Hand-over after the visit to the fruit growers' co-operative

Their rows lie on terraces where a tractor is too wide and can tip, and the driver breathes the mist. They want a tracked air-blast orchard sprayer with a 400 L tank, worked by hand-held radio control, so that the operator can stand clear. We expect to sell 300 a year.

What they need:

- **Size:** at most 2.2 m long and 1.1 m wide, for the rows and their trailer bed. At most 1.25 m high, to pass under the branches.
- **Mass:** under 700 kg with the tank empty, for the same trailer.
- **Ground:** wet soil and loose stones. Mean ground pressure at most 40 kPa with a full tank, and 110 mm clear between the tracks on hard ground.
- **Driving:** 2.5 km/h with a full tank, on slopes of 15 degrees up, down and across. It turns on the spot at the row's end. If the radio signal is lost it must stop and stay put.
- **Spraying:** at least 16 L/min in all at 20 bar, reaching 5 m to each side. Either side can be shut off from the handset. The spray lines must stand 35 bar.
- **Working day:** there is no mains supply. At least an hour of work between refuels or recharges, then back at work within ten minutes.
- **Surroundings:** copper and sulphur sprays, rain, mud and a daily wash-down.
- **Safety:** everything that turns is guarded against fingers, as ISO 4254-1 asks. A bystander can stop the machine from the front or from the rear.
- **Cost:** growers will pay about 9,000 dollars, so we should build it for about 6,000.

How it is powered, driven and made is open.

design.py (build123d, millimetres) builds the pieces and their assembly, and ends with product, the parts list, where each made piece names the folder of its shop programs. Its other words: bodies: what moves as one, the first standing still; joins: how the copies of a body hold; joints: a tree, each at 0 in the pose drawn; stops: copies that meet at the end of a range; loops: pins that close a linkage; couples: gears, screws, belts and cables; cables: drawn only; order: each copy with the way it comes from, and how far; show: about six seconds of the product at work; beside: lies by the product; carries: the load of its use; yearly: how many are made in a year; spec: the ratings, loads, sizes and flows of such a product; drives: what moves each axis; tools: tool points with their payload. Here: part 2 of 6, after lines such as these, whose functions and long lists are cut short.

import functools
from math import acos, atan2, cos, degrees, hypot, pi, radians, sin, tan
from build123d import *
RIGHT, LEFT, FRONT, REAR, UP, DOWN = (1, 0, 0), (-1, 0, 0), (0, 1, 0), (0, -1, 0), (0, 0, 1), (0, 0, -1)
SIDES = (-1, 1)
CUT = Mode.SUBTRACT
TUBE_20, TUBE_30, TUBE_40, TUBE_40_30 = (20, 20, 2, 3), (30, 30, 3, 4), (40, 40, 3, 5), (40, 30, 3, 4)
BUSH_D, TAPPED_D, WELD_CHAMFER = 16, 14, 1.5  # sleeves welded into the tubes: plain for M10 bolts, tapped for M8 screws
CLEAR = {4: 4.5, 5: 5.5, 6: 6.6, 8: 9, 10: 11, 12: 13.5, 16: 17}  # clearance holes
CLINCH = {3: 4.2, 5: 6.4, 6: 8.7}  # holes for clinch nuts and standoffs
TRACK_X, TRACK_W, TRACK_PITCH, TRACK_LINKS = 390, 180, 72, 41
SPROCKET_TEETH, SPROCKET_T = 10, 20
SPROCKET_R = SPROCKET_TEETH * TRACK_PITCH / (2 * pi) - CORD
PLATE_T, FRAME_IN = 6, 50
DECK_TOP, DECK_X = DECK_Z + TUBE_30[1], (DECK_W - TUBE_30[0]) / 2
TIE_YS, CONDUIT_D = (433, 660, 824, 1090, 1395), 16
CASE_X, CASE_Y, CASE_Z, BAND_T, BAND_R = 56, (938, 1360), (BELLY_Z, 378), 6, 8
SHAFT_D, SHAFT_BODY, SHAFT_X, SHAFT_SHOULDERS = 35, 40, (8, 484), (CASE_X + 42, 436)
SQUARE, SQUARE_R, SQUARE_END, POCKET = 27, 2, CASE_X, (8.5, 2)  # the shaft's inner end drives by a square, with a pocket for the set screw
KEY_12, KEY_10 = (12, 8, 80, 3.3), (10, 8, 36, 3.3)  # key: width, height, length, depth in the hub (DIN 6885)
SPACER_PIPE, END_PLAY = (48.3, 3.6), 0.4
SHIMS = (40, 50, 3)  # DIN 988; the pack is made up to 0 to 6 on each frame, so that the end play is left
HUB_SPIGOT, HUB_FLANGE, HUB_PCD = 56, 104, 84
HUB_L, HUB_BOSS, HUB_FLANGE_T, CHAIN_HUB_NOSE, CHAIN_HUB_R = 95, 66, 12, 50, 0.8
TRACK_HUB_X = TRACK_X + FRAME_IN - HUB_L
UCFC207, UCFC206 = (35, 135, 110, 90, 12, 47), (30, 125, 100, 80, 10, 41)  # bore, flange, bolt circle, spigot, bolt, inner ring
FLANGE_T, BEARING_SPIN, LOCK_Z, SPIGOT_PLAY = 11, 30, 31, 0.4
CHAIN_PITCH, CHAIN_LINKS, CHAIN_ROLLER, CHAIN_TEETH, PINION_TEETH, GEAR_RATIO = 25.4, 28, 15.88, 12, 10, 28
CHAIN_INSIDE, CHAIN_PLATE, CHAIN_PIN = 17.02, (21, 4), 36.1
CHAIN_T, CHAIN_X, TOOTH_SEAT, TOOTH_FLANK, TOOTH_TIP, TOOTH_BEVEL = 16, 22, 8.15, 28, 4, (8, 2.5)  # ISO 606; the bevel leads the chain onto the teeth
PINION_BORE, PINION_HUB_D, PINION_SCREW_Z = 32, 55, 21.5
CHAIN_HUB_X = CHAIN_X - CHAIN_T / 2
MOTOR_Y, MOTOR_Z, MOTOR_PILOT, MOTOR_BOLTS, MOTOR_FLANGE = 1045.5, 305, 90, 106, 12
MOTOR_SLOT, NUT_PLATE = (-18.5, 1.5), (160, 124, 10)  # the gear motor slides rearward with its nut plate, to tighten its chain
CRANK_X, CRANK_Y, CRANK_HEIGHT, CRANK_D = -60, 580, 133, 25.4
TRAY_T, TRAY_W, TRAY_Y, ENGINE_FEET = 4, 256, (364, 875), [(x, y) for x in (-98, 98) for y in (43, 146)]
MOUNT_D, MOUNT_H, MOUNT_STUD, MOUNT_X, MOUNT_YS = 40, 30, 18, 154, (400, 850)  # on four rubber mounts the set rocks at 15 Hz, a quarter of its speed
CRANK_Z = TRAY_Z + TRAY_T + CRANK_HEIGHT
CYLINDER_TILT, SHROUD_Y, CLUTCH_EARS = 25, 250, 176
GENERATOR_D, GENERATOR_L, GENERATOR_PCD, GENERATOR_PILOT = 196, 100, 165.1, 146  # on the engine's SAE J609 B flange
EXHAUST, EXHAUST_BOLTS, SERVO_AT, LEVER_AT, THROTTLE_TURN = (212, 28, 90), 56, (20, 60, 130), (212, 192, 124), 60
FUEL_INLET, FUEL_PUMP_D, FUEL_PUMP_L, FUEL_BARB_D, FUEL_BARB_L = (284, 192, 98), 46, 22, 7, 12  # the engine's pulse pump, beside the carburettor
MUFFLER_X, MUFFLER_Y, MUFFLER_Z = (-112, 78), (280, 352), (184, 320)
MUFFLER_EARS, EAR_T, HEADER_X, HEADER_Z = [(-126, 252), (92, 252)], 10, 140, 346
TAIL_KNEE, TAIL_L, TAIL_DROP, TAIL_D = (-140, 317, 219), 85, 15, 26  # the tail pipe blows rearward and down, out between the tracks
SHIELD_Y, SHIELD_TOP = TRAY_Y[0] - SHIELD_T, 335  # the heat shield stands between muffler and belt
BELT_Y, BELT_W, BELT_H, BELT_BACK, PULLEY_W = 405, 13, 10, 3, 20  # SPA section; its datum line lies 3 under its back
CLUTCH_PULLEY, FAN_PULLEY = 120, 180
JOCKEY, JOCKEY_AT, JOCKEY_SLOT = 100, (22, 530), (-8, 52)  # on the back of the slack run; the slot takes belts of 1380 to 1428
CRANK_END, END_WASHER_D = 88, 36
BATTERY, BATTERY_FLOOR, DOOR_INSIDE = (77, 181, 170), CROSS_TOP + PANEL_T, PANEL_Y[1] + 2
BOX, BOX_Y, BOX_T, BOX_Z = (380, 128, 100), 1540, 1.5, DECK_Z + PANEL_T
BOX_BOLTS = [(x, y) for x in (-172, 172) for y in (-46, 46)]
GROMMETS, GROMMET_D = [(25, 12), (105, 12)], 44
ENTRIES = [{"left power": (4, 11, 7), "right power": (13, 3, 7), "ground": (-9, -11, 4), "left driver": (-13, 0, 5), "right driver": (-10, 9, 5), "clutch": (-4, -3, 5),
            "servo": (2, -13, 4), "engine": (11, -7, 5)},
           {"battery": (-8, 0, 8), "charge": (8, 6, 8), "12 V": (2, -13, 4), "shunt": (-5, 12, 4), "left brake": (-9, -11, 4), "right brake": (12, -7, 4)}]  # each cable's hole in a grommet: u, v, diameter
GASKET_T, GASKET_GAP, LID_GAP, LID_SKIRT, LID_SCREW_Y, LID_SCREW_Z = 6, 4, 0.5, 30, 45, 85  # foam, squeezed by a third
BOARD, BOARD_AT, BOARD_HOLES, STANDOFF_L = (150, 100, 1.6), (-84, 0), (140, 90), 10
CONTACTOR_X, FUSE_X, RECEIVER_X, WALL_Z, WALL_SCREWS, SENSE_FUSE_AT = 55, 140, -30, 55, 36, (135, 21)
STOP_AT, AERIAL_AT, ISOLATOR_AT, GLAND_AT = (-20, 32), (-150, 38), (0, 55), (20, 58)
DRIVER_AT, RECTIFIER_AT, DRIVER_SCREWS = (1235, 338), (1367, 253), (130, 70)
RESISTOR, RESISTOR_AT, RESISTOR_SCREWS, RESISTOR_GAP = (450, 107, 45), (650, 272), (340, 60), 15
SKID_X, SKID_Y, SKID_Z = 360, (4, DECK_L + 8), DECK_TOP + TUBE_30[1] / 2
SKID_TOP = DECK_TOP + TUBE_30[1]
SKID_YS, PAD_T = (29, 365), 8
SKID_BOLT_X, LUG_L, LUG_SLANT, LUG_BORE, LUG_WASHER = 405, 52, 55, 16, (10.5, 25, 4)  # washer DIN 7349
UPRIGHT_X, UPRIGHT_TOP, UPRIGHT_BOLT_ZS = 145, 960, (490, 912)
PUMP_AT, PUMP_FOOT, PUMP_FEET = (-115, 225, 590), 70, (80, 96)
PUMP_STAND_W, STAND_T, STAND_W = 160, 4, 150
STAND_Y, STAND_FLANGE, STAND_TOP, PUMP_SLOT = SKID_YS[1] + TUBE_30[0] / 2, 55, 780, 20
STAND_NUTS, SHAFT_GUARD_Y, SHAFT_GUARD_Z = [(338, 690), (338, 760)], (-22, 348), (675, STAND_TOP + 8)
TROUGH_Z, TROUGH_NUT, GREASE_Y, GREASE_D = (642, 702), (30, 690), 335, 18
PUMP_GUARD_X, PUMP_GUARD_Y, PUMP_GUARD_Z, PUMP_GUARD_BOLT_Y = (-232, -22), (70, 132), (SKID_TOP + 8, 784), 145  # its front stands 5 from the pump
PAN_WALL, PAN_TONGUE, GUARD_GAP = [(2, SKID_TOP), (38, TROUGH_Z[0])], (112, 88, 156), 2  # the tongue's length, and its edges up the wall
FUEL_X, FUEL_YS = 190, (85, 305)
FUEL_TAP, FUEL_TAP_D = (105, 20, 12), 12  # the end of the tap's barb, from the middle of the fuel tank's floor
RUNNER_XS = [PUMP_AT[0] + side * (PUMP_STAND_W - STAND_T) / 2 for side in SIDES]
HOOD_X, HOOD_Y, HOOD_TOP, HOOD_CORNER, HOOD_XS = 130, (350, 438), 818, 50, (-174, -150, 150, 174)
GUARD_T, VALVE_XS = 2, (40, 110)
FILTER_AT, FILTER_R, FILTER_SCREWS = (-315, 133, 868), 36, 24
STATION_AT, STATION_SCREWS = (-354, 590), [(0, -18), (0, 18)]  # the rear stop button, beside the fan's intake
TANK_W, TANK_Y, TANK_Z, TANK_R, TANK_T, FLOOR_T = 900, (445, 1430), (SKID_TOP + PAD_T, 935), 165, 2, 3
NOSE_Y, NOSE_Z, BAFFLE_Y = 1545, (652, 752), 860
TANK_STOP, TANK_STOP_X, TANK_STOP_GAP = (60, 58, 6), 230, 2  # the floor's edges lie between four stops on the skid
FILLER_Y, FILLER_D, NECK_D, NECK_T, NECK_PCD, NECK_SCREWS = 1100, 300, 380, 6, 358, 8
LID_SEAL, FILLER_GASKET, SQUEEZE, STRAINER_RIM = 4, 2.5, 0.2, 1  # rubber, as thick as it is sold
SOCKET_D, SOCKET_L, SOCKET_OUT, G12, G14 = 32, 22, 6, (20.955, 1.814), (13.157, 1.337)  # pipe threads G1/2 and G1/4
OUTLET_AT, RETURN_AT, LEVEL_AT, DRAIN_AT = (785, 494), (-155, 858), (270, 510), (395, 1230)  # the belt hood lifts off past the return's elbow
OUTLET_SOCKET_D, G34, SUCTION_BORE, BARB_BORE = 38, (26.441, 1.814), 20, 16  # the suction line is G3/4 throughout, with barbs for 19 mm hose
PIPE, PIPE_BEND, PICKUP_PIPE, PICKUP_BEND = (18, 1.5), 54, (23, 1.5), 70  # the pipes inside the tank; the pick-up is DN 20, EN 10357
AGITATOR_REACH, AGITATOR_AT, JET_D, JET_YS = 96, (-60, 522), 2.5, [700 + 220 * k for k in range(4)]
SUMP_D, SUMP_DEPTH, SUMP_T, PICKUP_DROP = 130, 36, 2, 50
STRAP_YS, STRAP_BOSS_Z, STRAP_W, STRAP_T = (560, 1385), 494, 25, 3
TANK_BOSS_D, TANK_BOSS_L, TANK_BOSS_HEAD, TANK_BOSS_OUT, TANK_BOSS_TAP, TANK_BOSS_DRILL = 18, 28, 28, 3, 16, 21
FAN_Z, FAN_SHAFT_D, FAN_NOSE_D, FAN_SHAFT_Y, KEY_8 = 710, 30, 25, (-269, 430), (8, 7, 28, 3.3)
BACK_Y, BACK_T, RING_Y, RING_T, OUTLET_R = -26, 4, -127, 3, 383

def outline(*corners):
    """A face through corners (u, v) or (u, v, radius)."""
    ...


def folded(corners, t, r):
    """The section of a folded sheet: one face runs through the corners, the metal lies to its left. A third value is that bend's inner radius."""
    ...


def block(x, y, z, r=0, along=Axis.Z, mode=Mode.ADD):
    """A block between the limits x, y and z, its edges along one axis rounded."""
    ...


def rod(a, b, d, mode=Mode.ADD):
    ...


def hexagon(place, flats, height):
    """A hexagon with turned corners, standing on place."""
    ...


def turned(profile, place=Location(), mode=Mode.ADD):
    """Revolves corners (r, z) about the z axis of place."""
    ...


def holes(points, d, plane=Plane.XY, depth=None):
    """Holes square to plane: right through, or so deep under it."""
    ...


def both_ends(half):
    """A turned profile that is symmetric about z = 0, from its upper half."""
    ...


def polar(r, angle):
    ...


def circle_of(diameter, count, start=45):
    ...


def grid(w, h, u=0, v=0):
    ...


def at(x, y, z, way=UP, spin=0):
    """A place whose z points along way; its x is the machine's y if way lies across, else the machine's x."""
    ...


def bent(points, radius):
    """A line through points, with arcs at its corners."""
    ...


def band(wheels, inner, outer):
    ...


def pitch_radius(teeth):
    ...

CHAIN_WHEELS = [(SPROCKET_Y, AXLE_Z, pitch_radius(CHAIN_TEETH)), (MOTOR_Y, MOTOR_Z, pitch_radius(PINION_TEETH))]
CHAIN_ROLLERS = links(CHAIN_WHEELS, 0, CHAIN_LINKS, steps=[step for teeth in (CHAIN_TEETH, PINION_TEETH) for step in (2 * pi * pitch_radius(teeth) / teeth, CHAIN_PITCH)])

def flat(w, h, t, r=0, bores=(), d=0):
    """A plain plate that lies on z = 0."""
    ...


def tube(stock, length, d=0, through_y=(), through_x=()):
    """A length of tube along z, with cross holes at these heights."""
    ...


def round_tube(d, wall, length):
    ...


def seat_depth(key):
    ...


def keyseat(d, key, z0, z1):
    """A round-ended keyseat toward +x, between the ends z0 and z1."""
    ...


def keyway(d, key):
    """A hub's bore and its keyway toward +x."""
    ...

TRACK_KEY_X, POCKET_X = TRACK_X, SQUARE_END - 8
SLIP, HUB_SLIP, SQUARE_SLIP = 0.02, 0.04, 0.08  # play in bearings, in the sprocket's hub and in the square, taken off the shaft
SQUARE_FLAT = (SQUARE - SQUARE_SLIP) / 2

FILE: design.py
def make_half_shaft():
    """Its inner shoulder bears on the inner bearing; the outer one stands 4 clear, for what the frame strays."""
    r, body, (z0, z1), (inner, outer) = (SHAFT_D - SLIP) / 2, (SHAFT_BODY - HUB_SLIP) / 2, SHAFT_X, SHAFT_SHOULDERS
    with BuildPart() as part:
        turned([(0, z0), (r - 4.5, z0), (r, CHAIN_HUB_X), (r, inner), (body - 0.5, inner), (body, inner + 0.5), (body, outer - 0.5), (body - 0.5, outer), (r, outer), (r, z1 - 1), (r - 1, z1), (0, z1)])
        with BuildSketch():
            Circle(body)
            Rectangle(2 * SQUARE_FLAT, 2 * SQUARE_FLAT, mode=CUT)
        extrude(amount=SQUARE_END, mode=CUT)
        holes([(0, POCKET_X)], POCKET[0], Plane.YZ.offset(SQUARE_FLAT), POCKET[1])
        keyseat(SHAFT_BODY, KEY_12, TRACK_KEY_X - KEY_12[2] / 2, TRACK_KEY_X + KEY_12[2] / 2)
    return part.part


def make_shaft_spacer():
    """With its shims it holds the sprocket's hub off the inner bearing; the outer bearing's ring holds it the other way."""
    return round_tube(*SPACER_PIPE, TRACK_HUB_X - SHIMS[2] - SHAFT_SHOULDERS[0] - END_PLAY)


HUB_SEAT, HUB_SCREW_Z = TRACK_X - SPROCKET_T / 2 - TRACK_HUB_X, 14


def make_drive_hub():
    """Carries the track sprocket in the middle of its long bore."""
    boss, flange, spigot, r, z = HUB_BOSS / 2, HUB_FLANGE / 2, HUB_SPIGOT / 2, SHAFT_BODY / 2, HUB_SEAT - HUB_FLANGE_T
    with BuildPart() as part:
        turned([(r + 0.5, 0), (boss - 0.5, 0), (boss, 0.5), (boss, z), (flange, z), (flange, HUB_SEAT), (spigot, HUB_SEAT), (spigot, HUB_L - 0.5), (spigot - 0.5, HUB_L),
                (r + 0.5, HUB_L), (r, HUB_L - 0.5), (r, 0.5)])
        keyway(SHAFT_BODY, KEY_12)
        holes(circle_of(HUB_PCD, 4), 10)
        rod((0, 0, HUB_SCREW_Z), (boss, 0, HUB_SCREW_Z), 8, CUT)
    return part.part


def make_nut_plate():
    """Sits on the gearhead's pilot inside the case and takes its four screws; bedded in flange sealant, it closes the slots wherever the motor stands."""
    w, h, t = NUT_PLATE
    with BuildPart() as part:
        with BuildSketch():
            RectangleRounded(w, h, 6)
            Circle(MOTOR_PILOT / 2 + 0.15, mode=CUT)
        extrude(amount=t / 2, both=True)
        holes(grid(MOTOR_BOLTS, MOTOR_BOLTS), 8)
    return part.part


def hub_holes():
    holes([(0, 0)], HUB_SPIGOT + 0.3)
    holes(circle_of(HUB_PCD, 4), CLEAR[10])


def make_track_sprocket():
    with BuildPart() as part:  # teeth
        with BuildSketch():
            Circle(SPROCKET_R)
            with PolarLocations(SPROCKET_R, SPROCKET_TEETH):
                add(outline((-5, -20), (15, -8, 5), (15, 8, 5), (-5, 20)))
        extrude(amount=SPROCKET_T / 2, both=True)
        hub_holes()
        holes(circle_of(150, 5, 0), 30)
    return part.part


def tooth_rim(teeth):
    """The corners (r, z) of a chain wheel's bevelled rim."""
    tip, (height, width) = round(pitch_radius(teeth) + TOOTH_TIP), TOOTH_BEVEL
    return both_ends([(tip - height, -CHAIN_T / 2), (tip, width - CHAIN_T / 2)])


def tooth_gaps(teeth):
    """Cuts the teeth for 16B roller chain, ISO 606, with a roller's seat on +x."""
    u, v = polar(TOOTH_SEAT, 90 + TOOTH_FLANK)
    du, dv = polar(CHAIN_ROLLER, TOOTH_FLANK)
    with BuildSketch() as gap:
        Circle(TOOTH_SEAT)
        add(outline((u, v), (u, -v), (u + du, -v - dv), (u + du, v + dv)))
    with BuildSketch() as gaps:
        with PolarLocations(pitch_radius(teeth), teeth):
            add(gap.sketch)
    extrude(gaps.sketch, CHAIN_T / 2, both=True, mode=CUT)


CHAIN_HUB_END = SQUARE_END - CHAIN_X
CHAIN_BLANK = [(SQUARE / 2 - 0.5, -CHAIN_T / 2), *tooth_rim(CHAIN_TEETH), (CHAIN_HUB_NOSE / 2, CHAIN_T / 2, CHAIN_HUB_R), (CHAIN_HUB_NOSE / 2, CHAIN_HUB_END - 0.5),
               (CHAIN_HUB_NOSE / 2 - 0.5, CHAIN_HUB_END), (SQUARE / 2 + 1, CHAIN_HUB_END), (SQUARE / 2 - 0.5, CHAIN_HUB_END - 1.5)]


def make_chain_wheel():
    """In one piece with its hub, whose nose stops on the inner bearing's ring, and whose set screw enters the shaft's pocket."""
    z = POCKET_X - CHAIN_X
    with BuildPart() as part:
        turned(CHAIN_BLANK)
        tooth_gaps(CHAIN_TEETH)
        with BuildSketch():
            RectangleRounded(SQUARE, SQUARE, SQUARE_R)
        extrude(amount=CHAIN_HUB_END, both=True, mode=CUT)
        rod((0, 0, z), (CHAIN_HUB_NOSE / 2, 0, z), 8, CUT)
    return part.part


def make_pinion():
    hub, end = PINION_HUB_D / 2, KEY_10[2] - CHAIN_T / 2
    with BuildPart() as part:
        turned([(0, -CHAIN_T / 2), *tooth_rim(PINION_TEETH), (hub, CHAIN_T / 2), (hub, end), (0, end)])
        tooth_gaps(PINION_TEETH)
        keyway(PINION_BORE, KEY_10)
        rod((0, 0, PINION_SCREW_Z), (hub, 0, PINION_SCREW_Z), 6, CUT)
    return part.part


def make_chain():
    h, t = CHAIN_PLATE
    with BuildPart() as part:
        for z in (-CHAIN_INSIDE / 2 - t, CHAIN_INSIDE / 2):
            extrude(Plane.XY.offset(z) * band(CHAIN_WHEELS, -h / 2, h / 2), t, dir=UP)
        with Locations(*CHAIN_ROLLERS):
            Cylinder(CHAIN_ROLLER / 2, CHAIN_PIN)
    return part.part


def make_flange_housing(size):
    """Round flange bearing unit, with its outer ring, seals and grease nipple."""
    _, flange, pcd, spigot, bolt, ring = size
    with BuildPart() as part:
        turned([(ring / 2 + 0.3, -3), (ring / 2 + 11, -3), (ring / 2 + 11, -8), (spigot / 2, -8), (spigot / 2, 0), (flange / 2, 0), (flange / 2, FLANGE_T, 2), (spigot / 2 - 2, FLANGE_T, 1),
                (spigot / 2 - 5, 25, 3), (ring / 2 + 11, 25), (ring / 2 + 10, 22), (ring / 2 + 0.3, 22)])
        holes(circle_of(pcd, 4), bolt + 2)
        turned([(0, 0), (4, 0), (4, 12), (2, 14), (3, 17), (1.5, 20), (0, 20)], Pos(0, spigot / 2 - 9, 17) * Rot(-65, 0, 0))
    return part.part


def make_flange_ring(size):
    bore, ring = size[0], size[5]
    with BuildPart() as part:
        turned([(bore / 2, -6), (ring / 2, -6), (ring / 2, 35), (ring / 2 - 1, 36), (bore / 2, 36)])
        rod((0, 0, LOCK_Z), (-ring / 2, 0, LOCK_Z), 6, CUT)
    return part.part


# The gear motor, from its flange outward: gearhead, motor, Hall board, brake

def make_gearhead_case():
    with BuildPart() as part:
        block((-65, 65), (-65, 65), (0, MOTOR_FLANGE), 14)
        turned([(0, -10), (MOTOR_PILOT / 2 - 1, -10), (MOTOR_PILOT / 2, -9), (MOTOR_PILOT / 2, 5), (57, 5), (57, 62), (64, 62), (64, 70), (0, 70)])
        turned([(0, -10), (PINION_BORE / 2 + 0.1, -10), (PINION_BORE / 2 + 0.1, -5), (20.1, -5), (20.1, 25), (48, 25), (48, 70), (0, 70)], mode=CUT)
        holes(grid(MOTOR_BOLTS, MOTOR_BOLTS), CLEAR[8])
    return part.part


def make_planet_carrier():
    """Two stages, 4:1 and 7:1, drawn alike; the output shaft runs in a pair of tapered roller bearings."""
    r, tip, (width, height, length, _) = PINION_BORE / 2, CHAIN_HUB_X - CASE_X - PLATE_T, KEY_10
    with BuildPart() as part:
        turned([(0, tip), (r, tip), (r, -4), (20, -4), (20, 26), (42, 26), (42, 34), (11.7, 34), (11.7, 55), (42, 55), (42, 60), (0, 60)])
        block((r - seat_depth(KEY_10), r - seat_depth(KEY_10) + height), (-width / 2, width / 2), (tip, tip + length))
        for u, v in circle_of(59, 3):
            rod((u, v, 34), (u, v, 54), 35)
            rod((u, v, 60), (u, v, 69), 35)
    return part.part


def make_motor_stator():
    with BuildPart() as part:
        with BuildSketch(Plane.XY.offset(70)):
            Circle(59)
            with PolarLocations(60, 24, start_angle=7.5):
                Rectangle(8, 4)
        extrude(amount=108)
        block((-26, 26), (50, 65), (100, 150), 4, Axis.Y)
        turned([(0, 70), (9.6, 70), (9.6, 78), (52, 78), (52, 90), (38.6, 90), (38.6, 154), (52, 154), (52, 170), (9.6, 170), (9.6, 178), (0, 178)], mode=CUT)
    return part.part


def make_motor_rotor():
    with BuildPart() as part:
        turned([(0, 61), (11.7, 61), (11.7, 69), (9.5, 69), (9.5, 91), (38, 91), (38, 153), (9.5, 153), (9.5, 187), (40, 187), (40, 192), (0, 192)])
    return part.part


def make_hall_board():
    with BuildPart() as part:
        turned([(14, 168.4), (36, 168.4), (36, 170), (14, 170)])
        for u, v in circle_of(50, 3):
            block((u - 2, u + 2), (v - 2, v + 2), (156, 169))
    return part.part


def make_motor_brake():
    with BuildPart() as part:
        turned([(9.6, 178), (56, 178), (56, 208, 6), (0, 208), (0, 192.3), (42, 192.3), (42, 186.7), (9.6, 186.7)])
    return part.part


# ---- Engine set, about the crank's axis at its rear face

def make_engine():
    barrel, inlet = Rot(0, 90 - CYLINDER_TILT, 0), Vector(FUEL_INLET)
    pump, half = inlet - Vector(FUEL_BARB_L + FUEL_PUMP_L / 2, 0, 0), Vector(FUEL_PUMP_L / 2, 0, 0)
    with BuildPart() as cylinder:
        block((-44, 44), (45, 150), (80, 250), 12)
        for z in range(125, 215, 12):
            block((-58, 58), (32, 163), (z, z + 4), 16)
        block((-52, 52), (EXHAUST[1], 165), (212, 268), 10)
        block((-42, 42), (52, 140), (268, 296), 18)
        rod((0, 40, 268), (0, 40, 315), 20)  # spark plug
        block((-50, 50), (166, 220), (80, 190))  # air duct to the fins
    with BuildPart() as part:
        block((-118, 112), (0, 185), (-118, SERVO_AT[2]), 55, Axis.Y)
        block((-120, 120), (25, 165), (-CRANK_HEIGHT, -110), 10)
        add(cylinder.part.moved(barrel))
        turned([(0, 185), (125, 185), (125, SHROUD_Y), (0, SHROUD_Y)], at(0, 0, 0, FRONT))  # flywheel and cooling fan shroud
        rod((-112, 40, 92), (-112, 186, 92), 72)  # starter
        rod((-60, 120, 132), (-60, 186, 132), 38)
        rod((212, 160, 98), (212, 225, 98), 46)  # carburettor
        rod(pump - half, pump + half, FUEL_PUMP_D)  # fuel pump: on a climb the carburettor rises above the fuel
        rod(inlet, (LEVER_AT[0], inlet.Y, inlet.Z), FUEL_BARB_D)  # its inlet, and its outlet to the carburettor
        rod(pump, pump + Vector(0, -60, 20), FUEL_BARB_D)  # its pulse line from the rocker cover
        rod(LEVER_AT, Vector(LEVER_AT) - Vector(0, 0, 12), 14)
        rod(LEVER_AT, Vector(LEVER_AT) - Vector(0, 0, 8), 6.1, CUT)
        block((180, 300), (222, 305), (-60, 125), 20, Axis.X)  # air cleaner, its cover toward the open side
        rod((300, 264, 32), (316, 264, 32), 30)
        turned([(0, 0), (13, 0), (13, 70), (17, 70), (17, 84, 3), (0, 84)], Plane((95, 30, -68), z_dir=(11, -7, 8)).location)  # oil filler with dipstick
        rod((0, -4, 0), (0, 0, 0), GENERATOR_PILOT)
        rod((0, -4, 0), (0, 190, 0), 30.2, CUT)
        rod((0, 188, 0), (0, SHROUD_Y - 3, 0), 224, CUT)
        for corners in (((188, 217), (90, 187)), ((166, 217), (145, 187))):
            with BuildPart(mode=Mode.PRIVATE) as passage:
                block((-47, 47), *corners)
            add(passage.part.moved(barrel), mode=CUT)
        with BuildSketch(Plane.XZ.offset(-SHROUD_Y)):  # the cooling air's intake screen, 210 cm2, stands free toward the front
            for r in range(101, 30, -9):
                Circle(r)
                Circle(r - 7, mode=CUT)
            for angle in (0, 60, 120):
                Rectangle(210, 4, rotation=angle, mode=CUT)
        extrude(amount=3, mode=CUT)
        holes(ENGINE_FEET, 10, Plane((0, 0, -CRANK_HEIGHT), x_dir=RIGHT, z_dir=UP).offset(20), 20)
        holes(circle_of(GENERATOR_PCD, 4), 8, Plane.XZ, 24)
        holes([(EXHAUST[0] + u, EXHAUST[2] + v) for u, v in circle_of(EXHAUST_BOLTS, 2, 90 + CYLINDER_TILT)], 8, Plane.XZ.offset(-EXHAUST[1]), 18)
        holes([(EXHAUST[0], EXHAUST[2])], 24, Plane.XZ.offset(-EXHAUST[1]), 30)
        holes([(SERVO_AT[0], SERVO_AT[1] + side * 28) for side in SIDES], 4, Plane.XY.offset(SERVO_AT[2]), 12)
    return part.part


def keyed_end(z):
    """A shaft end 25.4 x 88 with its key, from a face at z."""
    rod((0, 0, z), (0, 0, z + CRANK_END), CRANK_D)
    block((10, CRANK_D / 2 + 2.8), (-3.15, 3.15), (z + 25, z + 80))


def make_crankshaft():
    """Along z, toward the rear, with the flywheel and its cooling fan."""
    with BuildPart() as part:
        turned([(0, -214), (100, -214), (100, -191), (15, -191), (15, 8), (0, 8)])
        with Locations((0, 0, -228)), PolarLocations(80, 12):
            Box(40, 3, 28)
        keyed_end(0)
        holes([(0, 0)], 10, Plane.XY.offset(CRANK_END), 30)
    return part.part


def make_end_washer():
    return round_tube(END_WASHER_D, (END_WASHER_D - CLEAR[10]) / 2, PLATE_T)


def make_generator_stator():
    """Piloted on the crankcase. Its end shield holds the rotor's bearing and the clutch's field; air passes through slots at both ends."""
    r, pilot = GENERATOR_D / 2, GENERATOR_PILOT / 2 + 0.03
    with BuildPart() as part:
        turned([(pilot + 1, 0), (r, 0), (r, GENERATOR_L, 2), (17.6, GENERATOR_L), (17.6, 89), (76, 89), (76, 78), (56.8, 78), (56.8, 26), (76, 26), (76, 5), (pilot, 5), (pilot, 1)])
        for z in (11, 21, 83.5):
            with Locations((0, 0, z)), PolarLocations(86, 8, start_angle=22.5):
                Box(28, 24, 7, mode=CUT)
        holes(circle_of(GENERATOR_PCD, 4), CLEAR[8])
        holes(circle_of(CLUTCH_EARS, 2, 0), 8, Plane.XY.offset(GENERATOR_L), 18)
    return part.part


def make_generator_rotor():
    """Keyed on the crank, whose end it repeats for the clutch; one long bolt draws both onto the crank's shoulder."""
    with BuildPart() as part:
        turned([(0, 8), (20, 8), (20, 45), (46, 45), (46, 26), (56, 26), (56, 78), (46, 78), (46, 59), (20, 59), (20, 88), (17.5, 88), (17.5, GENERATOR_L + 8), (0, GENERATOR_L + 8)])
        with Locations((0, 0, 17)), PolarLocations(44, 6):  # fan
            Box(50, 2, 14)
        keyed_end(GENERATOR_L)
        holes(circle_of(66, 6, 30), 20)
        holes([(0, 0)], CLEAR[10])
        rod((0, 0, 0), (0, 0, CRANK_END + 0.5), CRANK_D, CUT)
        block((0, CRANK_D / 2 + 3), (-3.2, 3.2), (0, 82), mode=CUT)
    return part.part


def groove(d, z=0):
    """Corners (r, z) of the rim of an SPA pulley whose belt lies on the diameter d."""
    r, w = d / 2, PULLEY_W / 2
    return [(r + BELT_H, z - w), (r + BELT_H, z - BELT_W / 2), (r, z - BELT_W / 2 + 3), (r, z + BELT_W / 2 - 3), (r + BELT_H, z + BELT_W / 2), (r + BELT_H, z + w)]


def seated(d):
    """The diameter under a belt on a pulley of the datum diameter d."""
    return d - 2 * (BELT_H - BELT_BACK)


def make_clutch_field():
    with BuildPart() as part:
        with BuildSketch():
            SlotOverall(CLUTCH_EARS + 26, 40)
            Circle(62)
            Circle(20, mode=CUT)
        extrude(amount=4)
        turned([(20, 4), (62, 4), (62, 32), (20, 32)])
        holes(circle_of(CLUTCH_EARS, 2, 0), CLEAR[8])
    return part.part

def make_clutch_pulley():
    z = CRANK_Y - GENERATOR_L - BELT_Y
    with BuildPart() as part:
        turned([(10, 8), (19.8, 8), (19.8, 32.5), (72, 32.5), (72, 56), (40, 56), (40, z - PULLEY_W / 2), *groove(seated(CLUTCH_PULLEY), z), (22, z + PULLEY_W / 2), (22, CRANK_END + 1), (10, CRANK_END + 1)])
        keyway(CRANK_D, (6.4, 6.4, 55, 3))
    return part.part


def make_pulley(d, bore):
    """Cast-iron SPA pulley with its boss toward +z, a keyway and a set screw."""
    rim, w, boss = groove(seated(d)), PULLEY_W / 2, bore / 2 + 12
    web = [(rim[2][0] - 7, w), (rim[2][0] - 8, 4), (boss + 1, 4)] if d > 100 else []
    with BuildPart() as part:
        turned([(0, -w), (boss, -w), *[(r, -z) for r, z in web[::-1]], *rim, *web, (boss, w), (boss, w + 14), (0, w + 14)])
        keyway(bore, KEY_8)
        rod((0, 0, w + 7), (boss, 0, w + 7), 8, CUT)
    return part.part


def make_jockey_pulley():
    with BuildPart() as part:
        turned(both_ends([(JOCKEY / 2, PULLEY_W / 2 - 2), (JOCKEY / 2 + 4, PULLEY_W / 2 - 1), (JOCKEY / 2 + 4, PULLEY_W / 2), (12.2, PULLEY_W / 2)]))
    return part.part


JOCKEY_FOOT = BELT_Y - STAND_Y


def make_jockey_sleeve():
    with BuildPart() as part:
        turned([(6.1, -JOCKEY_FOOT), (16, -JOCKEY_FOOT), (16, -10.2), (12, -10.2), (12, 10.2), (14, 10.2), (14, 12), (6.1, 12)])
    return part.part


def make_belt(wheels):
    """SPA wedge belt round pulleys (u, v, datum radius)."""
    under = [(u, v, seated(2 * r) / 2) for u, v, r in wheels]
    with BuildPart() as part:
        for k, half in enumerate((3.5, 4.5, 5.5)):
            extrude(band(under, k * BELT_H / 3, BELT_H), half, both=True)
    return part.part


def make_muffler():
    """Muffler with its ribbed heat guard, and its pipe with bellows and flange, in the machine's frame."""
    (x0, x1), (y0, y1), (z0, z1) = MUFFLER_X, MUFFLER_Y, MUFFLER_Z
    port, x, z = Vector(CRANK_X, CRANK_Y, CRANK_Z) + Vector(EXHAUST), (x0 + x1) / 2, (z0 + z1) / 2
    bellows, knee = port - Vector(0, 45, 0), Vector(HEADER_X, (y0 + y1) / 2, HEADER_Z)
    header = bent([port, bellows, knee, (x1 - 32, knee.Y, HEADER_Z), (x1 - 32, knee.Y, z1 - 4)], 24)
    tail = bent([(x0 + 2, *TAIL_KNEE[1:]), TAIL_KNEE, Vector(TAIL_KNEE) - Vector(0, *polar(TAIL_L, TAIL_DROP))], TAIL_D)
    with BuildPart() as part:
        with BuildSketch(Plane.XZ.offset(-y1)):
            with Locations((x, z)):
                RectangleRounded(x1 - x0, z1 - z0, 18)
        extrude(amount=y1 - y0)
        fillet(part.edges().group_by(Axis.Y)[0], 8)
        with BuildSketch(Plane.XZ.offset(-y0)):
            with Locations((x, z)):
                Ellipse(32, 36)
                for w, h, du, dv in ((58, 18, 80, 96), (40, 22, 122, 36)):  # pressed pockets round the oval, each with its louvre
                    with GridLocations(du, dv, 2, 2):
                        RectangleRounded(w, h, 5)
                        SlotOverall(w - 8, 4, mode=CUT)
        extrude(amount=-3, mode=CUT)
        for u, v in grid(154, 100, x, z):  # the guard's screws
            turned([(0, 0), (4.5, 0), (4.5, 3.5, 2), (0, 3.5)], at(u, y0, v, REAR))
        block((MUFFLER_EARS[0][0] - 12, MUFFLER_EARS[1][0] + 12), (SHIELD_Y - EAR_T, y1), (z - 12, z + 12))
        for u, v in MUFFLER_EARS:
            rod((u, SHIELD_Y - EAR_T, v), (u, SHIELD_Y, v), 20)
        holes(MUFFLER_EARS, CLEAR[8], Plane.XZ.offset(EAR_T - SHIELD_Y), EAR_T)
        sweep(Plane(tail @ 0, z_dir=LEFT) * Face(Wire.make_circle(TAIL_D / 2), [Wire.make_circle(TAIL_D / 2 - 1.5)]), tail)
        sweep(Plane(port, z_dir=REAR) * Face(Wire.make_circle(14)), header)
        turned([(0, 20), *[(19 if k % 2 else 15, 20 + 4 * k) for k in range(17)], (0, 84)], Plane(bellows, z_dir=knee - bellows).location)
        with BuildSketch(Plane(port, x_dir=RIGHT, z_dir=REAR)):
            SlotOverall(EXHAUST_BOLTS + 20, 34, rotation=90 + CYLINDER_TILT)
        extrude(amount=6)
        holes(circle_of(EXHAUST_BOLTS, 2, 90 + CYLINDER_TILT), CLEAR[8], Plane(port - Vector(0, 6, 0), x_dir=RIGHT, z_dir=REAR), 6)
    return part.part


def make_mount_rubber():
    r = MOUNT_D / 2
    with BuildPart() as part:
        turned([(0, 2), (r, 2), (r - 2, MOUNT_H / 2, 30), (r, MOUNT_H - 2), (0, MOUNT_H - 2)])
    return part.part


def make_mount_stud():
    """The plate that is bonded to each end of the rubber."""
    with BuildPart() as part:
        turned([(0, -2), (MOUNT_D / 2, -2), (MOUNT_D / 2, 0), (4, 0), (4, MOUNT_STUD - 0.6), (3.4, MOUNT_STUD), (0, MOUNT_STUD)])
    return part.part


def make_servo_case():
    with BuildPart() as part:
        block((-10, 10), (-20, 20), (0, 38), 2)
        block((-10, 10), (-34, 34), (0, 3), 2)
        holes([(0, side * 28) for side in SIDES], CLEAR[4])
        holes([(0, 10)], 6.1, Plane.XY.offset(38), 8)
    return part.part


def make_servo_horn():
    with BuildPart() as part:
        rod((0, 0, -8), (0, 0, 3), 6)
        with BuildSketch(Plane.XY.offset(2)):
            with Locations((0, 12)):
                SlotCenterToCenter(24, 10, rotation=90)
        extrude(amount=3)
    return part.part


def make_fuel_tank():
    """6 L, with a flange that bolts to the skid."""
    w, length, (x, _, z) = SKID_X - FUEL_X, FUEL_YS[1] - FUEL_YS[0], FUEL_TAP
    with BuildPart() as part:
        block((-w / 2 + 14, w / 2 - 14), (-130, 130), (0, 175), 30)
        fillet(part.edges().group_by(Axis.Z)[-1], 22)
        block((-w / 2 - 14, w / 2 + 14), (-length / 2 - 14, length / 2 + 14), (0, 3), 10)
        turned([(0, 175), (22, 175), (22, 183), (33, 183), (33, 202, 5), (0, 202)])
        rod((0, 0, z), (x + FUEL_TAP_D / 2, 0, z), FUEL_TAP_D)  # at mid-length the tap stays under the fuel, uphill and down
        rod((x, 0, z), FUEL_TAP, FUEL_BARB_D)
        holes(grid(w, length), CLEAR[8])
    return part.part


# ---- Electrics

def make_battery():
    w, length, h = BATTERY
    with BuildPart() as part:
        Box(w, length, h, align=(Align.CENTER, Align.CENTER, Align.MIN))
        fillet(part.edges(), 4)
        for side in SIDES:
            rod((side * 22, 72, h), (side * 22, 72, h + 6), 14)
    return part.part


def make_finned_unit():
    """Sealed motor driver or rectifier: its base lies on z = 0."""
    with BuildPart() as part:
        block((-75, 75), (-45, 45), (0, 38), 6)
        for y in range(-36, 37, 12):
            block((-70, 70), (y - 1.5, y + 1.5), (38, 52))
        holes(grid(*DRIVER_SCREWS), 5, Plane.XY.offset(12), 12)
    return part.part


def make_brake_resistor():
    length, w, h = RESISTOR
    with BuildPart() as part:
        block((-length / 2, length / 2), (-w / 2, w / 2), (0, h - 6), 3)
        for y in range(-48, 49, 12):
            block((5 - length / 2, length / 2 - 5), (y - 1.5, y + 1.5), (h - 6, h))
        holes(grid(*RESISTOR_SCREWS), 6, Plane.XY.offset(12), 12)
    return part.part


def make_resistor_post():
    """Male and female M6; air rises between the resistor and the panel."""
    with BuildPart() as part:
        hexagon(Location(), 13, RESISTOR_GAP)
        rod((0, 0, RESISTOR_GAP), (0, 0, RESISTOR_GAP + 10), 6)
        rod((0, 0, 0), (0, 0, 11), 6, CUT)
    return part.part


def tray(w, length, h, t):
    """A sheet tray that stands on z = 0, its four walls folded up with a relief at each corner."""
    r = t  # the corners and their reliefs are TIG-welded shut before painting, and are drawn open
    for plane, span, width in ((Plane.XZ, w / 2, length / 2), (Plane.YZ, length / 2, w / 2)):
        extrude(plane * folded([(-span, h), (-span, 0), (span, 0), (span, h)], t, r), width - r - t - 1, both=True)
    for side in SIDES:
        block((side * w / 2, side * (w / 2 - t)), (-length / 2 + t + 0.3, length / 2 - t - 0.3), (r + t + 2, h))
        block((-w / 2 + t + 0.3, w / 2 - t - 0.3), (side * length / 2, side * (length / 2 - t)), (r + t + 2, h))


WALL_UNITS = [(CONTACTOR_X, WALL_Z), (FUSE_X, WALL_Z), (RECEIVER_X, WALL_Z), SENSE_FUSE_AT]
LID_SCREWS = [(side * LID_SCREW_Y, LID_SCREW_Z) for side in SIDES]  # in the end walls, where a driver reaches them beside the tank


def make_control_box():
    with BuildPart() as part:
        tray(*BOX, BOX_T)
        holes(BOX_BOLTS, CLEAR[6])
        holes(GROMMETS, GROMMET_D)
        holes(grid(*BOARD_HOLES, *BOARD_AT), CLINCH[3])
        holes(LID_SCREWS, CLINCH[5], Plane.YZ)
        holes([(x + side * WALL_SCREWS / 2, z) for x, z in WALL_UNITS for side in SIDES], CLEAR[4], Plane.XZ.offset(BOX[1] / 2), BOX_T)
        holes([ISOLATOR_AT], 22.5, Plane.YZ.offset(BOX[0] / 2), BOX_T)
        holes([GLAND_AT], 25.5, Plane.YZ.offset(BOX_T - BOX[0] / 2), BOX_T)
    return part.part


LID_TOP = BOX[2] + GASKET_GAP + BOX_T


def make_box_lid():
    """Drawn upside down, as it is folded."""
    with BuildPart() as part:
        tray(BOX[0] + 2 * (BOX_T + LID_GAP), BOX[1] + 2 * (BOX_T + LID_GAP), LID_SKIRT, BOX_T)
        holes([(y, LID_TOP - z) for y, z in LID_SCREWS], CLEAR[5], Plane.YZ)
        holes([(STOP_AT[0], -STOP_AT[1])], 22.5)
        holes([(AERIAL_AT[0], -AERIAL_AT[1])], 12.5)
    return part.part


def make_lid_gasket():
    with BuildPart() as part:
        with BuildSketch():
            RectangleRounded(*BOX[:2], 2)
            RectangleRounded(BOX[0] - 20, BOX[1] - 20, 4, mode=CUT)
        extrude(amount=GASKET_T)
    return part.part


def make_control_board():
    return flat(*BOARD, 0, grid(*BOARD_HOLES), 3.2)


def make_wall_unit(w, h, depth, posts):
    """Contactor, fuse holder or receiver, screwed to the wall that lies on z = 0, with its terminal posts."""
    with BuildPart() as part:
        block((-w / 2, w / 2), (-h / 2, h / 2), (0, depth), 4)
        for side in SIDES:
            rod((side * 13, 0, depth), (side * 13, 0, depth + posts), 8)
        holes([(side * WALL_SCREWS / 2, 0) for side in SIDES], 4, Plane.XY.offset(10), 10)
    return part.part


def make_stop_button():
    with BuildPart() as part:
        turned([(0, 34), (20, 34, 7), (20, 22), (10, 20), (10, 10), (15, 10), (15, 0), (11, 0), (11, -42), (0, -42)])
    return part.part


def make_stop_station():
    """The housing of the rear stop button, screwed to the plate that lies on z = 0."""
    with BuildPart() as part:
        block((-27, 27), (-34, 34), (0, 65), 6)
        holes(STATION_SCREWS, 6, Plane.XY.offset(14), 14)
    return part.part


def make_station_button():
    with BuildPart() as part:
        turned([(0, 34), (20, 34, 7), (20, 22), (10, 20), (10, 10), (15, 10), (15, 0), (0, 0)], Pos(0, 0, 65))
    return part.part


def make_aerial():
    with BuildPart() as part:
        turned([(0, 170), (3, 170), (5, 30), (9, 26), (9, 0), (6, 0), (6, -12), (0, -12)])
    return part.part


def make_isolator():
    with BuildPart() as part:
        turned([(0, 16), (11, 16), (11, -BOX_T), (19, -BOX_T), (19, -38), (0, -38)])
        block((-10, 10), (-3, 3), (16, 44), 3, Axis.Y)  # key
    return part.part


def make_gland():
    with BuildPart() as part:
        turned([(CONDUIT_D / 2 + 0.3, 28), (12, 28), (15, 24), (15, 0), (12.5, 0), (12.5, -10), (CONDUIT_D / 2 + 0.3, -10)])
    return part.part


def make_panel_nut(d):
    with BuildPart() as part:
        hexagon(Location(), d + 6, 5)
        holes([(0, 0)], d)
    return part.part


def membrane_grommet(entries):
    """Closed all over; each cable is pushed through a hole that grips it."""
    r = GROMMET_D / 2
    with BuildPart() as part:
        turned([(0, -2.5), (r + 4, -2.5), (r + 4, 0), (r, 0), (r, BOX_T), (r + 4, BOX_T), (r + 4, 4), (0, 4)])
        for u, v, d in entries.values():
            holes([(u, v)], d)
    return part.part


def make_grommet():
    return membrane_grommet(ENTRIES[0])


def make_power_grommet():
    return membrane_grommet(ENTRIES[1])


def make_cable_tie():
    """Round the rail and the conduit on it."""
    half, top = TUBE_20[0] / 2, TUBE_20[1] / 2 + CONDUIT_D
    with BuildPart() as part:
        with BuildSketch():
            for grow, mode in ((1.3, Mode.ADD), (0, CUT)):
                w, r = half + grow, TUBE_20[3] + grow
                add(outline((-w, -w, r), (w, -w, r), (w, top + grow, r + 6), (-w, top + grow, r + 6)), mode=mode)
        extrude(amount=3, both=True)
        block((-half - 5, -half + 2), (-half - 8, -half - 0.5), (-4, 4))
    return part.part


def make_transmitter_case():
    with BuildPart() as part:
        extrude(outline((-115, -45, 12), (115, -45, 12), (115, 42, 12), (10, 62, 300), (-115, 47, 12)), 42)
        fillet(part.edges().group_by(Axis.Z)[0], 8)
        block((-82, 12), (48, 72), (8, 38), 4)  # battery shoe
        for x in (38, 46):  # ribs between the keys and the driving stick
            block((x, x + 2.5), (-40, 49), (42, 46))
        for x, y, r, h in ((-98, 9, 13, 62), (82, -6, 26, 66)):  # sticks in their gaiters
            turned([(0, 42), (r, 42), (r, 46), (4, 52), (4, h), (7, h + 2), (7, h + 12, 3), (0, h + 12)], Pos(x, y))
        for x, y, d, h in TRANSMITTER_KEYS:
            rod((x, y, 42), (x, y, h), d)
        block((-60, -44), (-12, 10), (42, 44.5))  # display
    return part.part


TRANSMITTER_KEYS = [(x, y, 9, 47) for x in (-33, -10, 12) for y in (-21, 0, 21)][:-1] + [(12, 21, 17, 58), (-72, -21, 9, 47), (-72, 0, 9, 47), (60, 39, 14, 72)]
TRANSMITTER_KEYS += [(x, y, 4, 45) for x, y in ((-72, 14), (-52, 16), (-52, -15), (-58, -22), (-47, -22))]  # lamps


def make_transmitter_face():
    with BuildPart() as part:
        extrude(Plane.XY.offset(42) * outline((-112, -42, 10), (112, -42, 10), (112, 39, 10), (10, 59, 300), (-112, 44, 10)), 1)
        add(make_transmitter_case(), mode=CUT)
    return part.part


def make_transmitter_battery():
    with BuildPart() as part:
        with BuildSketch():
            with Locations((-30, 91)):
                Rectangle(126, 38)
            chamfer(vertices(), 11)
        extrude(amount=62)
        with BuildSketch(Plane.XY.offset(62)):
            with Locations((-30, 91)):
                SlotOverall(106, 20)
                with GridLocations(18, 38, 4, 2):  # grip notches
                    RegularPolygon(6, 6)
        extrude(amount=-1.5, mode=CUT)
    return part.part


# ---- Skid

SKID_CROSS_L = 2 * SKID_X - TUBE_30[0]
RUNNER_Y, RUNNER_L = SKID_YS[0] + TUBE_30[0] / 2, SKID_YS[1] - SKID_YS[0] - TUBE_30[0]


def make_skid_rail():
    return tube(TUBE_30, SKID_Y[1] - SKID_Y[0], TAPPED_D, through_y=[y - SKID_Y[0] for y in FUEL_YS])


LUG_HOLE = SKID_BOLT_X - SKID_X - TUBE_30[0] / 2


def make_skid_lug():
    """A stub on the rail. Its wide hole, drilled in a jig after welding, takes up what the deck strays."""
    w, h = TUBE_40_30[:2]
    with BuildPart() as part:
        add(tube(TUBE_40_30, LUG_L))
        # Cut far enough back for a socket to stand on the nut
        extrude(Plane.YZ * outline((-h / 2, LUG_L), (h / 2, LUG_L), (h / 2, LUG_L - h * tan(radians(LUG_SLANT)))), w / 2, both=True, mode=CUT)
        holes([(0, LUG_HOLE)], LUG_BORE, Plane.XZ)
    return part.part


def make_skid_cross():
    return tube(TUBE_30, SKID_CROSS_L)


def make_skid_rear():
    return tube(TUBE_30, SKID_CROSS_L, TAPPED_D, through_x=[SKID_CROSS_L / 2 + x for x in VALVE_XS])


def make_skid_middle():
    return tube(TUBE_30, SKID_CROSS_L, TAPPED_D, through_y=[SKID_CROSS_L / 2 + x for x in HOOD_XS])


def make_skid_runner():
    return tube(TUBE_30, RUNNER_L, TAPPED_D, through_y=[PUMP_GUARD_BOLT_Y - RUNNER_Y])


def make_fuel_runner():
    return tube(TUBE_30, RUNNER_L, TAPPED_D, through_y=[y - RUNNER_Y for y in FUEL_YS])


def make_upright():
    return tube(TUBE_40, UPRIGHT_TOP - DECK_TOP, BUSH_D, through_y=[z - DECK_TOP for z in UPRIGHT_BOLT_ZS])


def make_bearing_stand():
    w, y0 = STAND_W / 2, STAND_Y - STAND_FLANGE
    with BuildPart() as part:
        extrude(Plane.XY.offset(SKID_TOP) * folded([(w, y0), (w, STAND_Y), (-w, STAND_Y), (-w, y0)], STAND_T, 4), STAND_TOP - SKID_TOP)
        holes([(0, FAN_Z)], UCFC206[3] + SPIGOT_PLAY, Plane.XZ)
        holes([(u, FAN_Z + v) for u, v in circle_of(UCFC206[2], 4)], CLEAR[10], Plane.XZ)
        holes(STAND_NUTS, CLINCH[6], Plane.YZ)
        with BuildSketch(Plane.XZ.offset(-STAND_Y)):
            with Locations((sum(JOCKEY_SLOT) / 2, JOCKEY_AT[1])):
                SlotCenterToCenter(JOCKEY_SLOT[1] - JOCKEY_SLOT[0], CLEAR[12])
        extrude(amount=STAND_T, mode=CUT)
    return part.part


BELT_SLOT_Y = (PUMP_GUARD_Y[0] - GUARD_GAP, PUMP_GUARD_Y[1] + GUARD_GAP)  # where the pump guard enters the tunnel round the fan shaft


def make_shaft_guard():
    """Roof and sides of the tunnel round the fan shaft and its pulley; the fan's back plate and the bearing stand close its ends."""
    (y0, y1), (foot, top), x = SHAFT_GUARD_Y, SHAFT_GUARD_Z, STAND_W / 2 + GUARD_T
    with BuildPart() as part:
        extrude(Plane.XZ.offset(-y1) * folded([(x, foot), (x, top), (-x, top), (-x, foot)], GUARD_T, 2), y1 - y0)
        block((-x, 10 - x), BELT_SLOT_Y, SHAFT_GUARD_Z, mode=CUT)
        holes([(0, GREASE_Y)], GREASE_D)
        holes([*STAND_NUTS, TROUGH_NUT], CLEAR[6], Plane.YZ)
    return part.part


def make_grease_plug():
    """Closes the hole by which the grease gun reaches the front bearing."""
    r = GREASE_D / 2
    with BuildPart() as part:
        turned([(0, -GUARD_T - 2), (r, -GUARD_T - 2), (r + 1.5, -GUARD_T), (r, -GUARD_T), (r, 0), (r + 3, 0), (r + 3, 2, 1), (0, 2)])
    return part.part


def make_shaft_trough():
    """The lower half of that tunnel. Its nose is welded into the bearing stand, and the end of its notch to the belt pan."""
    x, (z0, z1), wall_end = STAND_W / 2, TROUGH_Z, STAND_Y - STAND_FLANGE - GUARD_GAP
    nose, web = x - STAND_T, STAND_Y - STAND_T
    with BuildPart() as part:
        extrude(Plane.XZ.offset(-wall_end) * folded([(-x, z1), (-x, z0), (x, z0), (x, z1)], GUARD_T, 2), wall_end - SHAFT_GUARD_Y[0])
        extrude(Plane.XY.offset(z0) * outline((-nose, wall_end), (nose, wall_end), (nose, web, 6), (-nose, web, 6)), GUARD_T)
        block((-x, PAN_WALL[1][0]), BELT_SLOT_Y, TROUGH_Z, mode=CUT)
        holes([TROUGH_NUT], CLINCH[6], Plane.YZ)
    return part.part


def make_belt_pan():
    """Floor and right wall of the box round the pump's belt, welded to the skid. Its tongue closes the slot for the pump's shaft."""
    (foot, head), (length, low, high) = PAN_WALL, PAN_TONGUE
    back, front = PUMP_GUARD_Y[0] + GUARD_T + GUARD_GAP, PUMP_GUARD_Y[1] - GUARD_T - 1
    edge = front - 2 * GUARD_T
    slope = Vector(head[0] - foot[0], 0, head[1] - foot[1])
    wall = Plane((foot[0], 0, foot[1]), x_dir=Vector(FRONT).cross(slope), z_dir=slope)
    with BuildPart() as part:
        extrude(Plane.XZ.offset(-edge) * folded([(PUMP_GUARD_X[0] + GUARD_T + GUARD_GAP, foot[1]), foot, head], GUARD_T, 2), edge - back)
        extrude(wall.offset(low) * folded([(0, back), (0, front), (-length, front)], GUARD_T, 2), high - low)
    return part.part


def pump_guard_nose(y):
    """Under the fan shaft a wall of the pump guard reaches on to the belt pan."""
    x, z0, z1 = PUMP_GUARD_X[1], PUMP_GUARD_Z[0], TROUGH_Z[0] - GUARD_GAP
    extrude(Plane.XZ.offset(-y) * outline((x, z0), (PAN_WALL[0][0] + 4, z0, 3), (PAN_WALL[1][0] + 2, z1, 3), (x, z1)), GUARD_T)


def make_pump_guard():
    """Front, left wall and foot of that box; it slides on from the left, by its slot."""
    (x0, x1), (y0, y1), (z0, z1) = PUMP_GUARD_X, PUMP_GUARD_Y, PUMP_GUARD_Z
    with BuildPart() as part:
        extrude(Plane.XY.offset(z0) * folded([(x1, y1), (x0, y1), (x0, y0)], GUARD_T, 2), z1 - z0)
        extrude(Plane.YZ.offset(x0 + 10) * folded([(y1 - GUARD_T, z0), (y1 - GUARD_T, SKID_TOP), (PUMP_GUARD_BOLT_Y + 9, SKID_TOP)], GUARD_T, 2), x1 - x0 - 10)
        pump_guard_nose(y1)
        with BuildSketch(Plane.XZ.offset(-y1)):
            with Locations((x1, PUMP_AT[2])):
                SlotCenterToCenter(2 * (x1 - PUMP_AT[0]) + PUMP_SLOT, 32)
        extrude(amount=GUARD_T, mode=CUT)
        holes([(x, PUMP_GUARD_BOLT_Y) for x in RUNNER_XS], CLEAR[8])
    return part.part


def make_pump_guard_back():
    """Back and top of that box."""
    (x0, x1), (y0, y1), (z0, z1) = PUMP_GUARD_X, PUMP_GUARD_Y, PUMP_GUARD_Z
    left, front = x0 + GUARD_T, y1 - GUARD_T
    with BuildPart() as part:
        extrude(Plane.YZ.offset(left) * folded([(front, z1), (y0, z1), (y0, z0)], GUARD_T, 2), x1 - left)
        pump_guard_nose(y0 + GUARD_T)
        extrude(Plane.XY.offset(z1) * outline((left, front), (left, front - 3), (left + 3, front)), -GUARD_T, mode=CUT)
    return part.part


def make_pump_stand():
    w, h = PUMP_STAND_W / 2, PUMP_AT[2] - PUMP_FOOT - SKID_TOP
    with BuildPart() as part:
        extrude(Plane.XZ * folded([(w, 0), (w, h), (-w, h), (-w, 0)], STAND_T, 4), 70, both=True)
        with BuildSketch(Plane.XY.offset(h)):
            with Locations(*grid(*PUMP_FEET)):
                SlotCenterToCenter(PUMP_SLOT, CLEAR[10])
        extrude(amount=-STAND_T, mode=CUT)
    return part.part


UPRIGHT_Y = BACK_Y + TUBE_40[0] / 2


def make_filter_bracket():
    x, y, z = FILTER_AT
    back = BACK_Y + TUBE_40[0]
    with BuildPart() as part:
        extrude(Plane.XY.offset(z - 20) * folded([(x + FILTER_R, y + 26), (x + FILTER_R, back), (-UPRIGHT_X + 8, back)], PLATE_T, 6), 40)
        holes([(y + side * FILTER_SCREWS / 2, z) for side in SIDES], CLEAR[6], Plane.YZ)
    return part.part


def hood_edge(foot, grow=0):
    """Corners (x, z) round the fan belt, from the left foot over the top to the right one."""
    x, top = HOOD_X + grow, HOOD_TOP + grow
    return [(-x, foot), (-x, top - HOOD_CORNER), (HOOD_CORNER - x, top), (x - HOOD_CORNER, top), (x, top - HOOD_CORNER), (x, foot)]


def make_belt_hood():
    """Stands on both feet; the tank closes it in front."""
    toe = HOOD_XS[-1] + 12
    with BuildPart() as part:
        extrude(Plane.XZ.offset(-HOOD_Y[1]) * folded([(-toe, SKID_TOP), *hood_edge(SKID_TOP), (toe, SKID_TOP)], GUARD_T, 2), HOOD_Y[1] - HOOD_Y[0])
        holes([(u, SKID_YS[1]) for u in HOOD_XS], CLEAR[8])
    return part.part


def make_hood_back():
    """Closes and braces the hood behind, round the bearing stand."""
    x, foot, top = STAND_W / 2 + 4, SKID_TOP + 6, STAND_TOP + 10
    with BuildPart() as part:
        extrude(outline(*hood_edge(foot, GUARD_T), (x, foot), (x, top, 4), (-x, top, 4), (-x, foot)), GUARD_T)
    return part.part


def make_belt_shield():
    """The splash plate on the hood's left foot."""
    y, z, x0, x1 = SKID_YS[1] - 18, SKID_TOP + GUARD_T, -205, -HOOD_X - 7
    with BuildPart() as part:
        extrude(Plane.YZ.offset(x0) * folded([(y, z + 58), (y, z), (y + 32, z)], GUARD_T, 2), x1 - x0)
        extrude(Plane.XZ.offset(-y - 2) * outline((x0, z + 10), (x0, z + 58), (x1 - 10, z + 58), (-180, z + 40)), 2, mode=CUT)
        holes([(x, SKID_YS[1]) for x in HOOD_XS[:2]], CLEAR[8])
    return part.part


def make_tank_stop():
    return flat(*TANK_STOP, 5)


def make_tank_pad():
    return flat(SKID_CROSS_L, 22, PAD_T)


# ---- Tank, its shell and front in the machine's frame

TANK_IN = TANK_W / 2 - TANK_T
FRONT_WALL = [(TANK_Y[1], TANK_Z[0] + FLOOR_T), (TANK_Y[1], NOSE_Z[0]), (NOSE_Y, NOSE_Z[1]), (NOSE_Y, TANK_Z[1])]


def tank_section():
    """The inside of the tank, in (x, z)."""
    z0, z1, r = TANK_Z[0] + FLOOR_T, TANK_Z[1] - TANK_T, TANK_R - TANK_T
    return outline((-TANK_IN, z0), (TANK_IN, z0), (TANK_IN, z1, r), (-TANK_IN, z1, r))


def make_tank_shell():
    w, (z0, z1) = TANK_W / 2, TANK_Z
    with BuildPart() as part:
        extrude(Plane.XZ.offset(-NOSE_Y) * folded([(w, z0), (w, z1), (-w, z1), (-w, z0)], TANK_T, TANK_R - TANK_T), NOSE_Y - TANK_Y[0])
        extrude(Plane.YZ * outline((TANK_Y[1], z0), *FRONT_WALL[1:3], (NOSE_Y, z0)), w, both=True, mode=CUT)
        holes([(0, FILLER_Y)], FILLER_D)
        holes([OUTLET_AT], OUTLET_SOCKET_D + 0.4, Plane.YZ.offset(-TANK_IN), TANK_T)
        holes([(y, STRAP_BOSS_Z) for y in STRAP_YS], TANK_BOSS_D + 0.4, Plane.YZ)
    return part.part


def make_tank_rear():
    with BuildPart() as part:
        extrude(tank_section(), TANK_T)
        holes([RETURN_AT, LEVEL_AT], SOCKET_D + 0.4)
    return part.part


def make_tank_front():
    with BuildPart() as part:
        extrude(Plane.YZ * folded(FRONT_WALL, TANK_T, 3), TANK_IN, both=True)
        extrude(Plane.XZ * tank_section(), -NOSE_Y, mode=Mode.INTERSECT)
    return part.part


def make_tank_floor():
    middle = sum(TANK_Y) / 2
    with BuildPart() as part:
        add(flat(2 * TANK_IN, TANK_Y[1] - TANK_Y[0], FLOOR_T, 0, [(DRAIN_AT[0], DRAIN_AT[1] - middle)], SOCKET_D + 0.4))
        holes([(0, OUTLET_AT[0] - middle)], SUMP_D)
    return part.part


SUMP_INSIDE = [(0, SUMP_DEPTH), (SUMP_D / 2 - 25, SUMP_DEPTH, 8), (SUMP_D / 2 - 5, 0, 6), (SUMP_D / 2 + 13, 0)]

SUMP_SECTION = folded(SUMP_INSIDE, SUMP_T, 6)


def make_sump():
    """Drawn upside down, as it is spun."""
    with BuildPart() as part:
        revolve(Plane.XZ * SUMP_SECTION, Axis.Z)
    return part.part


def make_tank_baffle():
    with BuildPart() as part:
        extrude(tank_section(), TANK_T)
        holes([(x, TANK_Z[0]) for x in (-330, 0, 330)] + [(0, TANK_Z[1])], 130)
        holes([(x, 720) for x in (-250, 0, 250)], 170)
        holes([AGITATOR_AT], PIPE[0] + 2)
    return part.part


def rolled(d, t, length):
    """A rolled shell of the bore d, with its welded seam toward +x."""
    with BuildPart() as part:
        add(round_tube(d + 2 * t, t, length))
    return part.part


NECK_HOLES = circle_of(NECK_PCD, NECK_SCREWS, 180 / NECK_SCREWS)


def bolt_ring(d, t, hole_d):
    """A flat ring round the filler, with a hole at each of its screws."""
    with BuildPart() as part:
        add(round_tube(d, (d - FILLER_D) / 2, t))
        holes(NECK_HOLES, hole_d)
    return part.part


def make_filler_neck():
    return bolt_ring(NECK_D, NECK_T, 6)


def make_filler_gasket():
    return bolt_ring(NECK_D - 4, FILLER_GASKET, CLEAR[6])
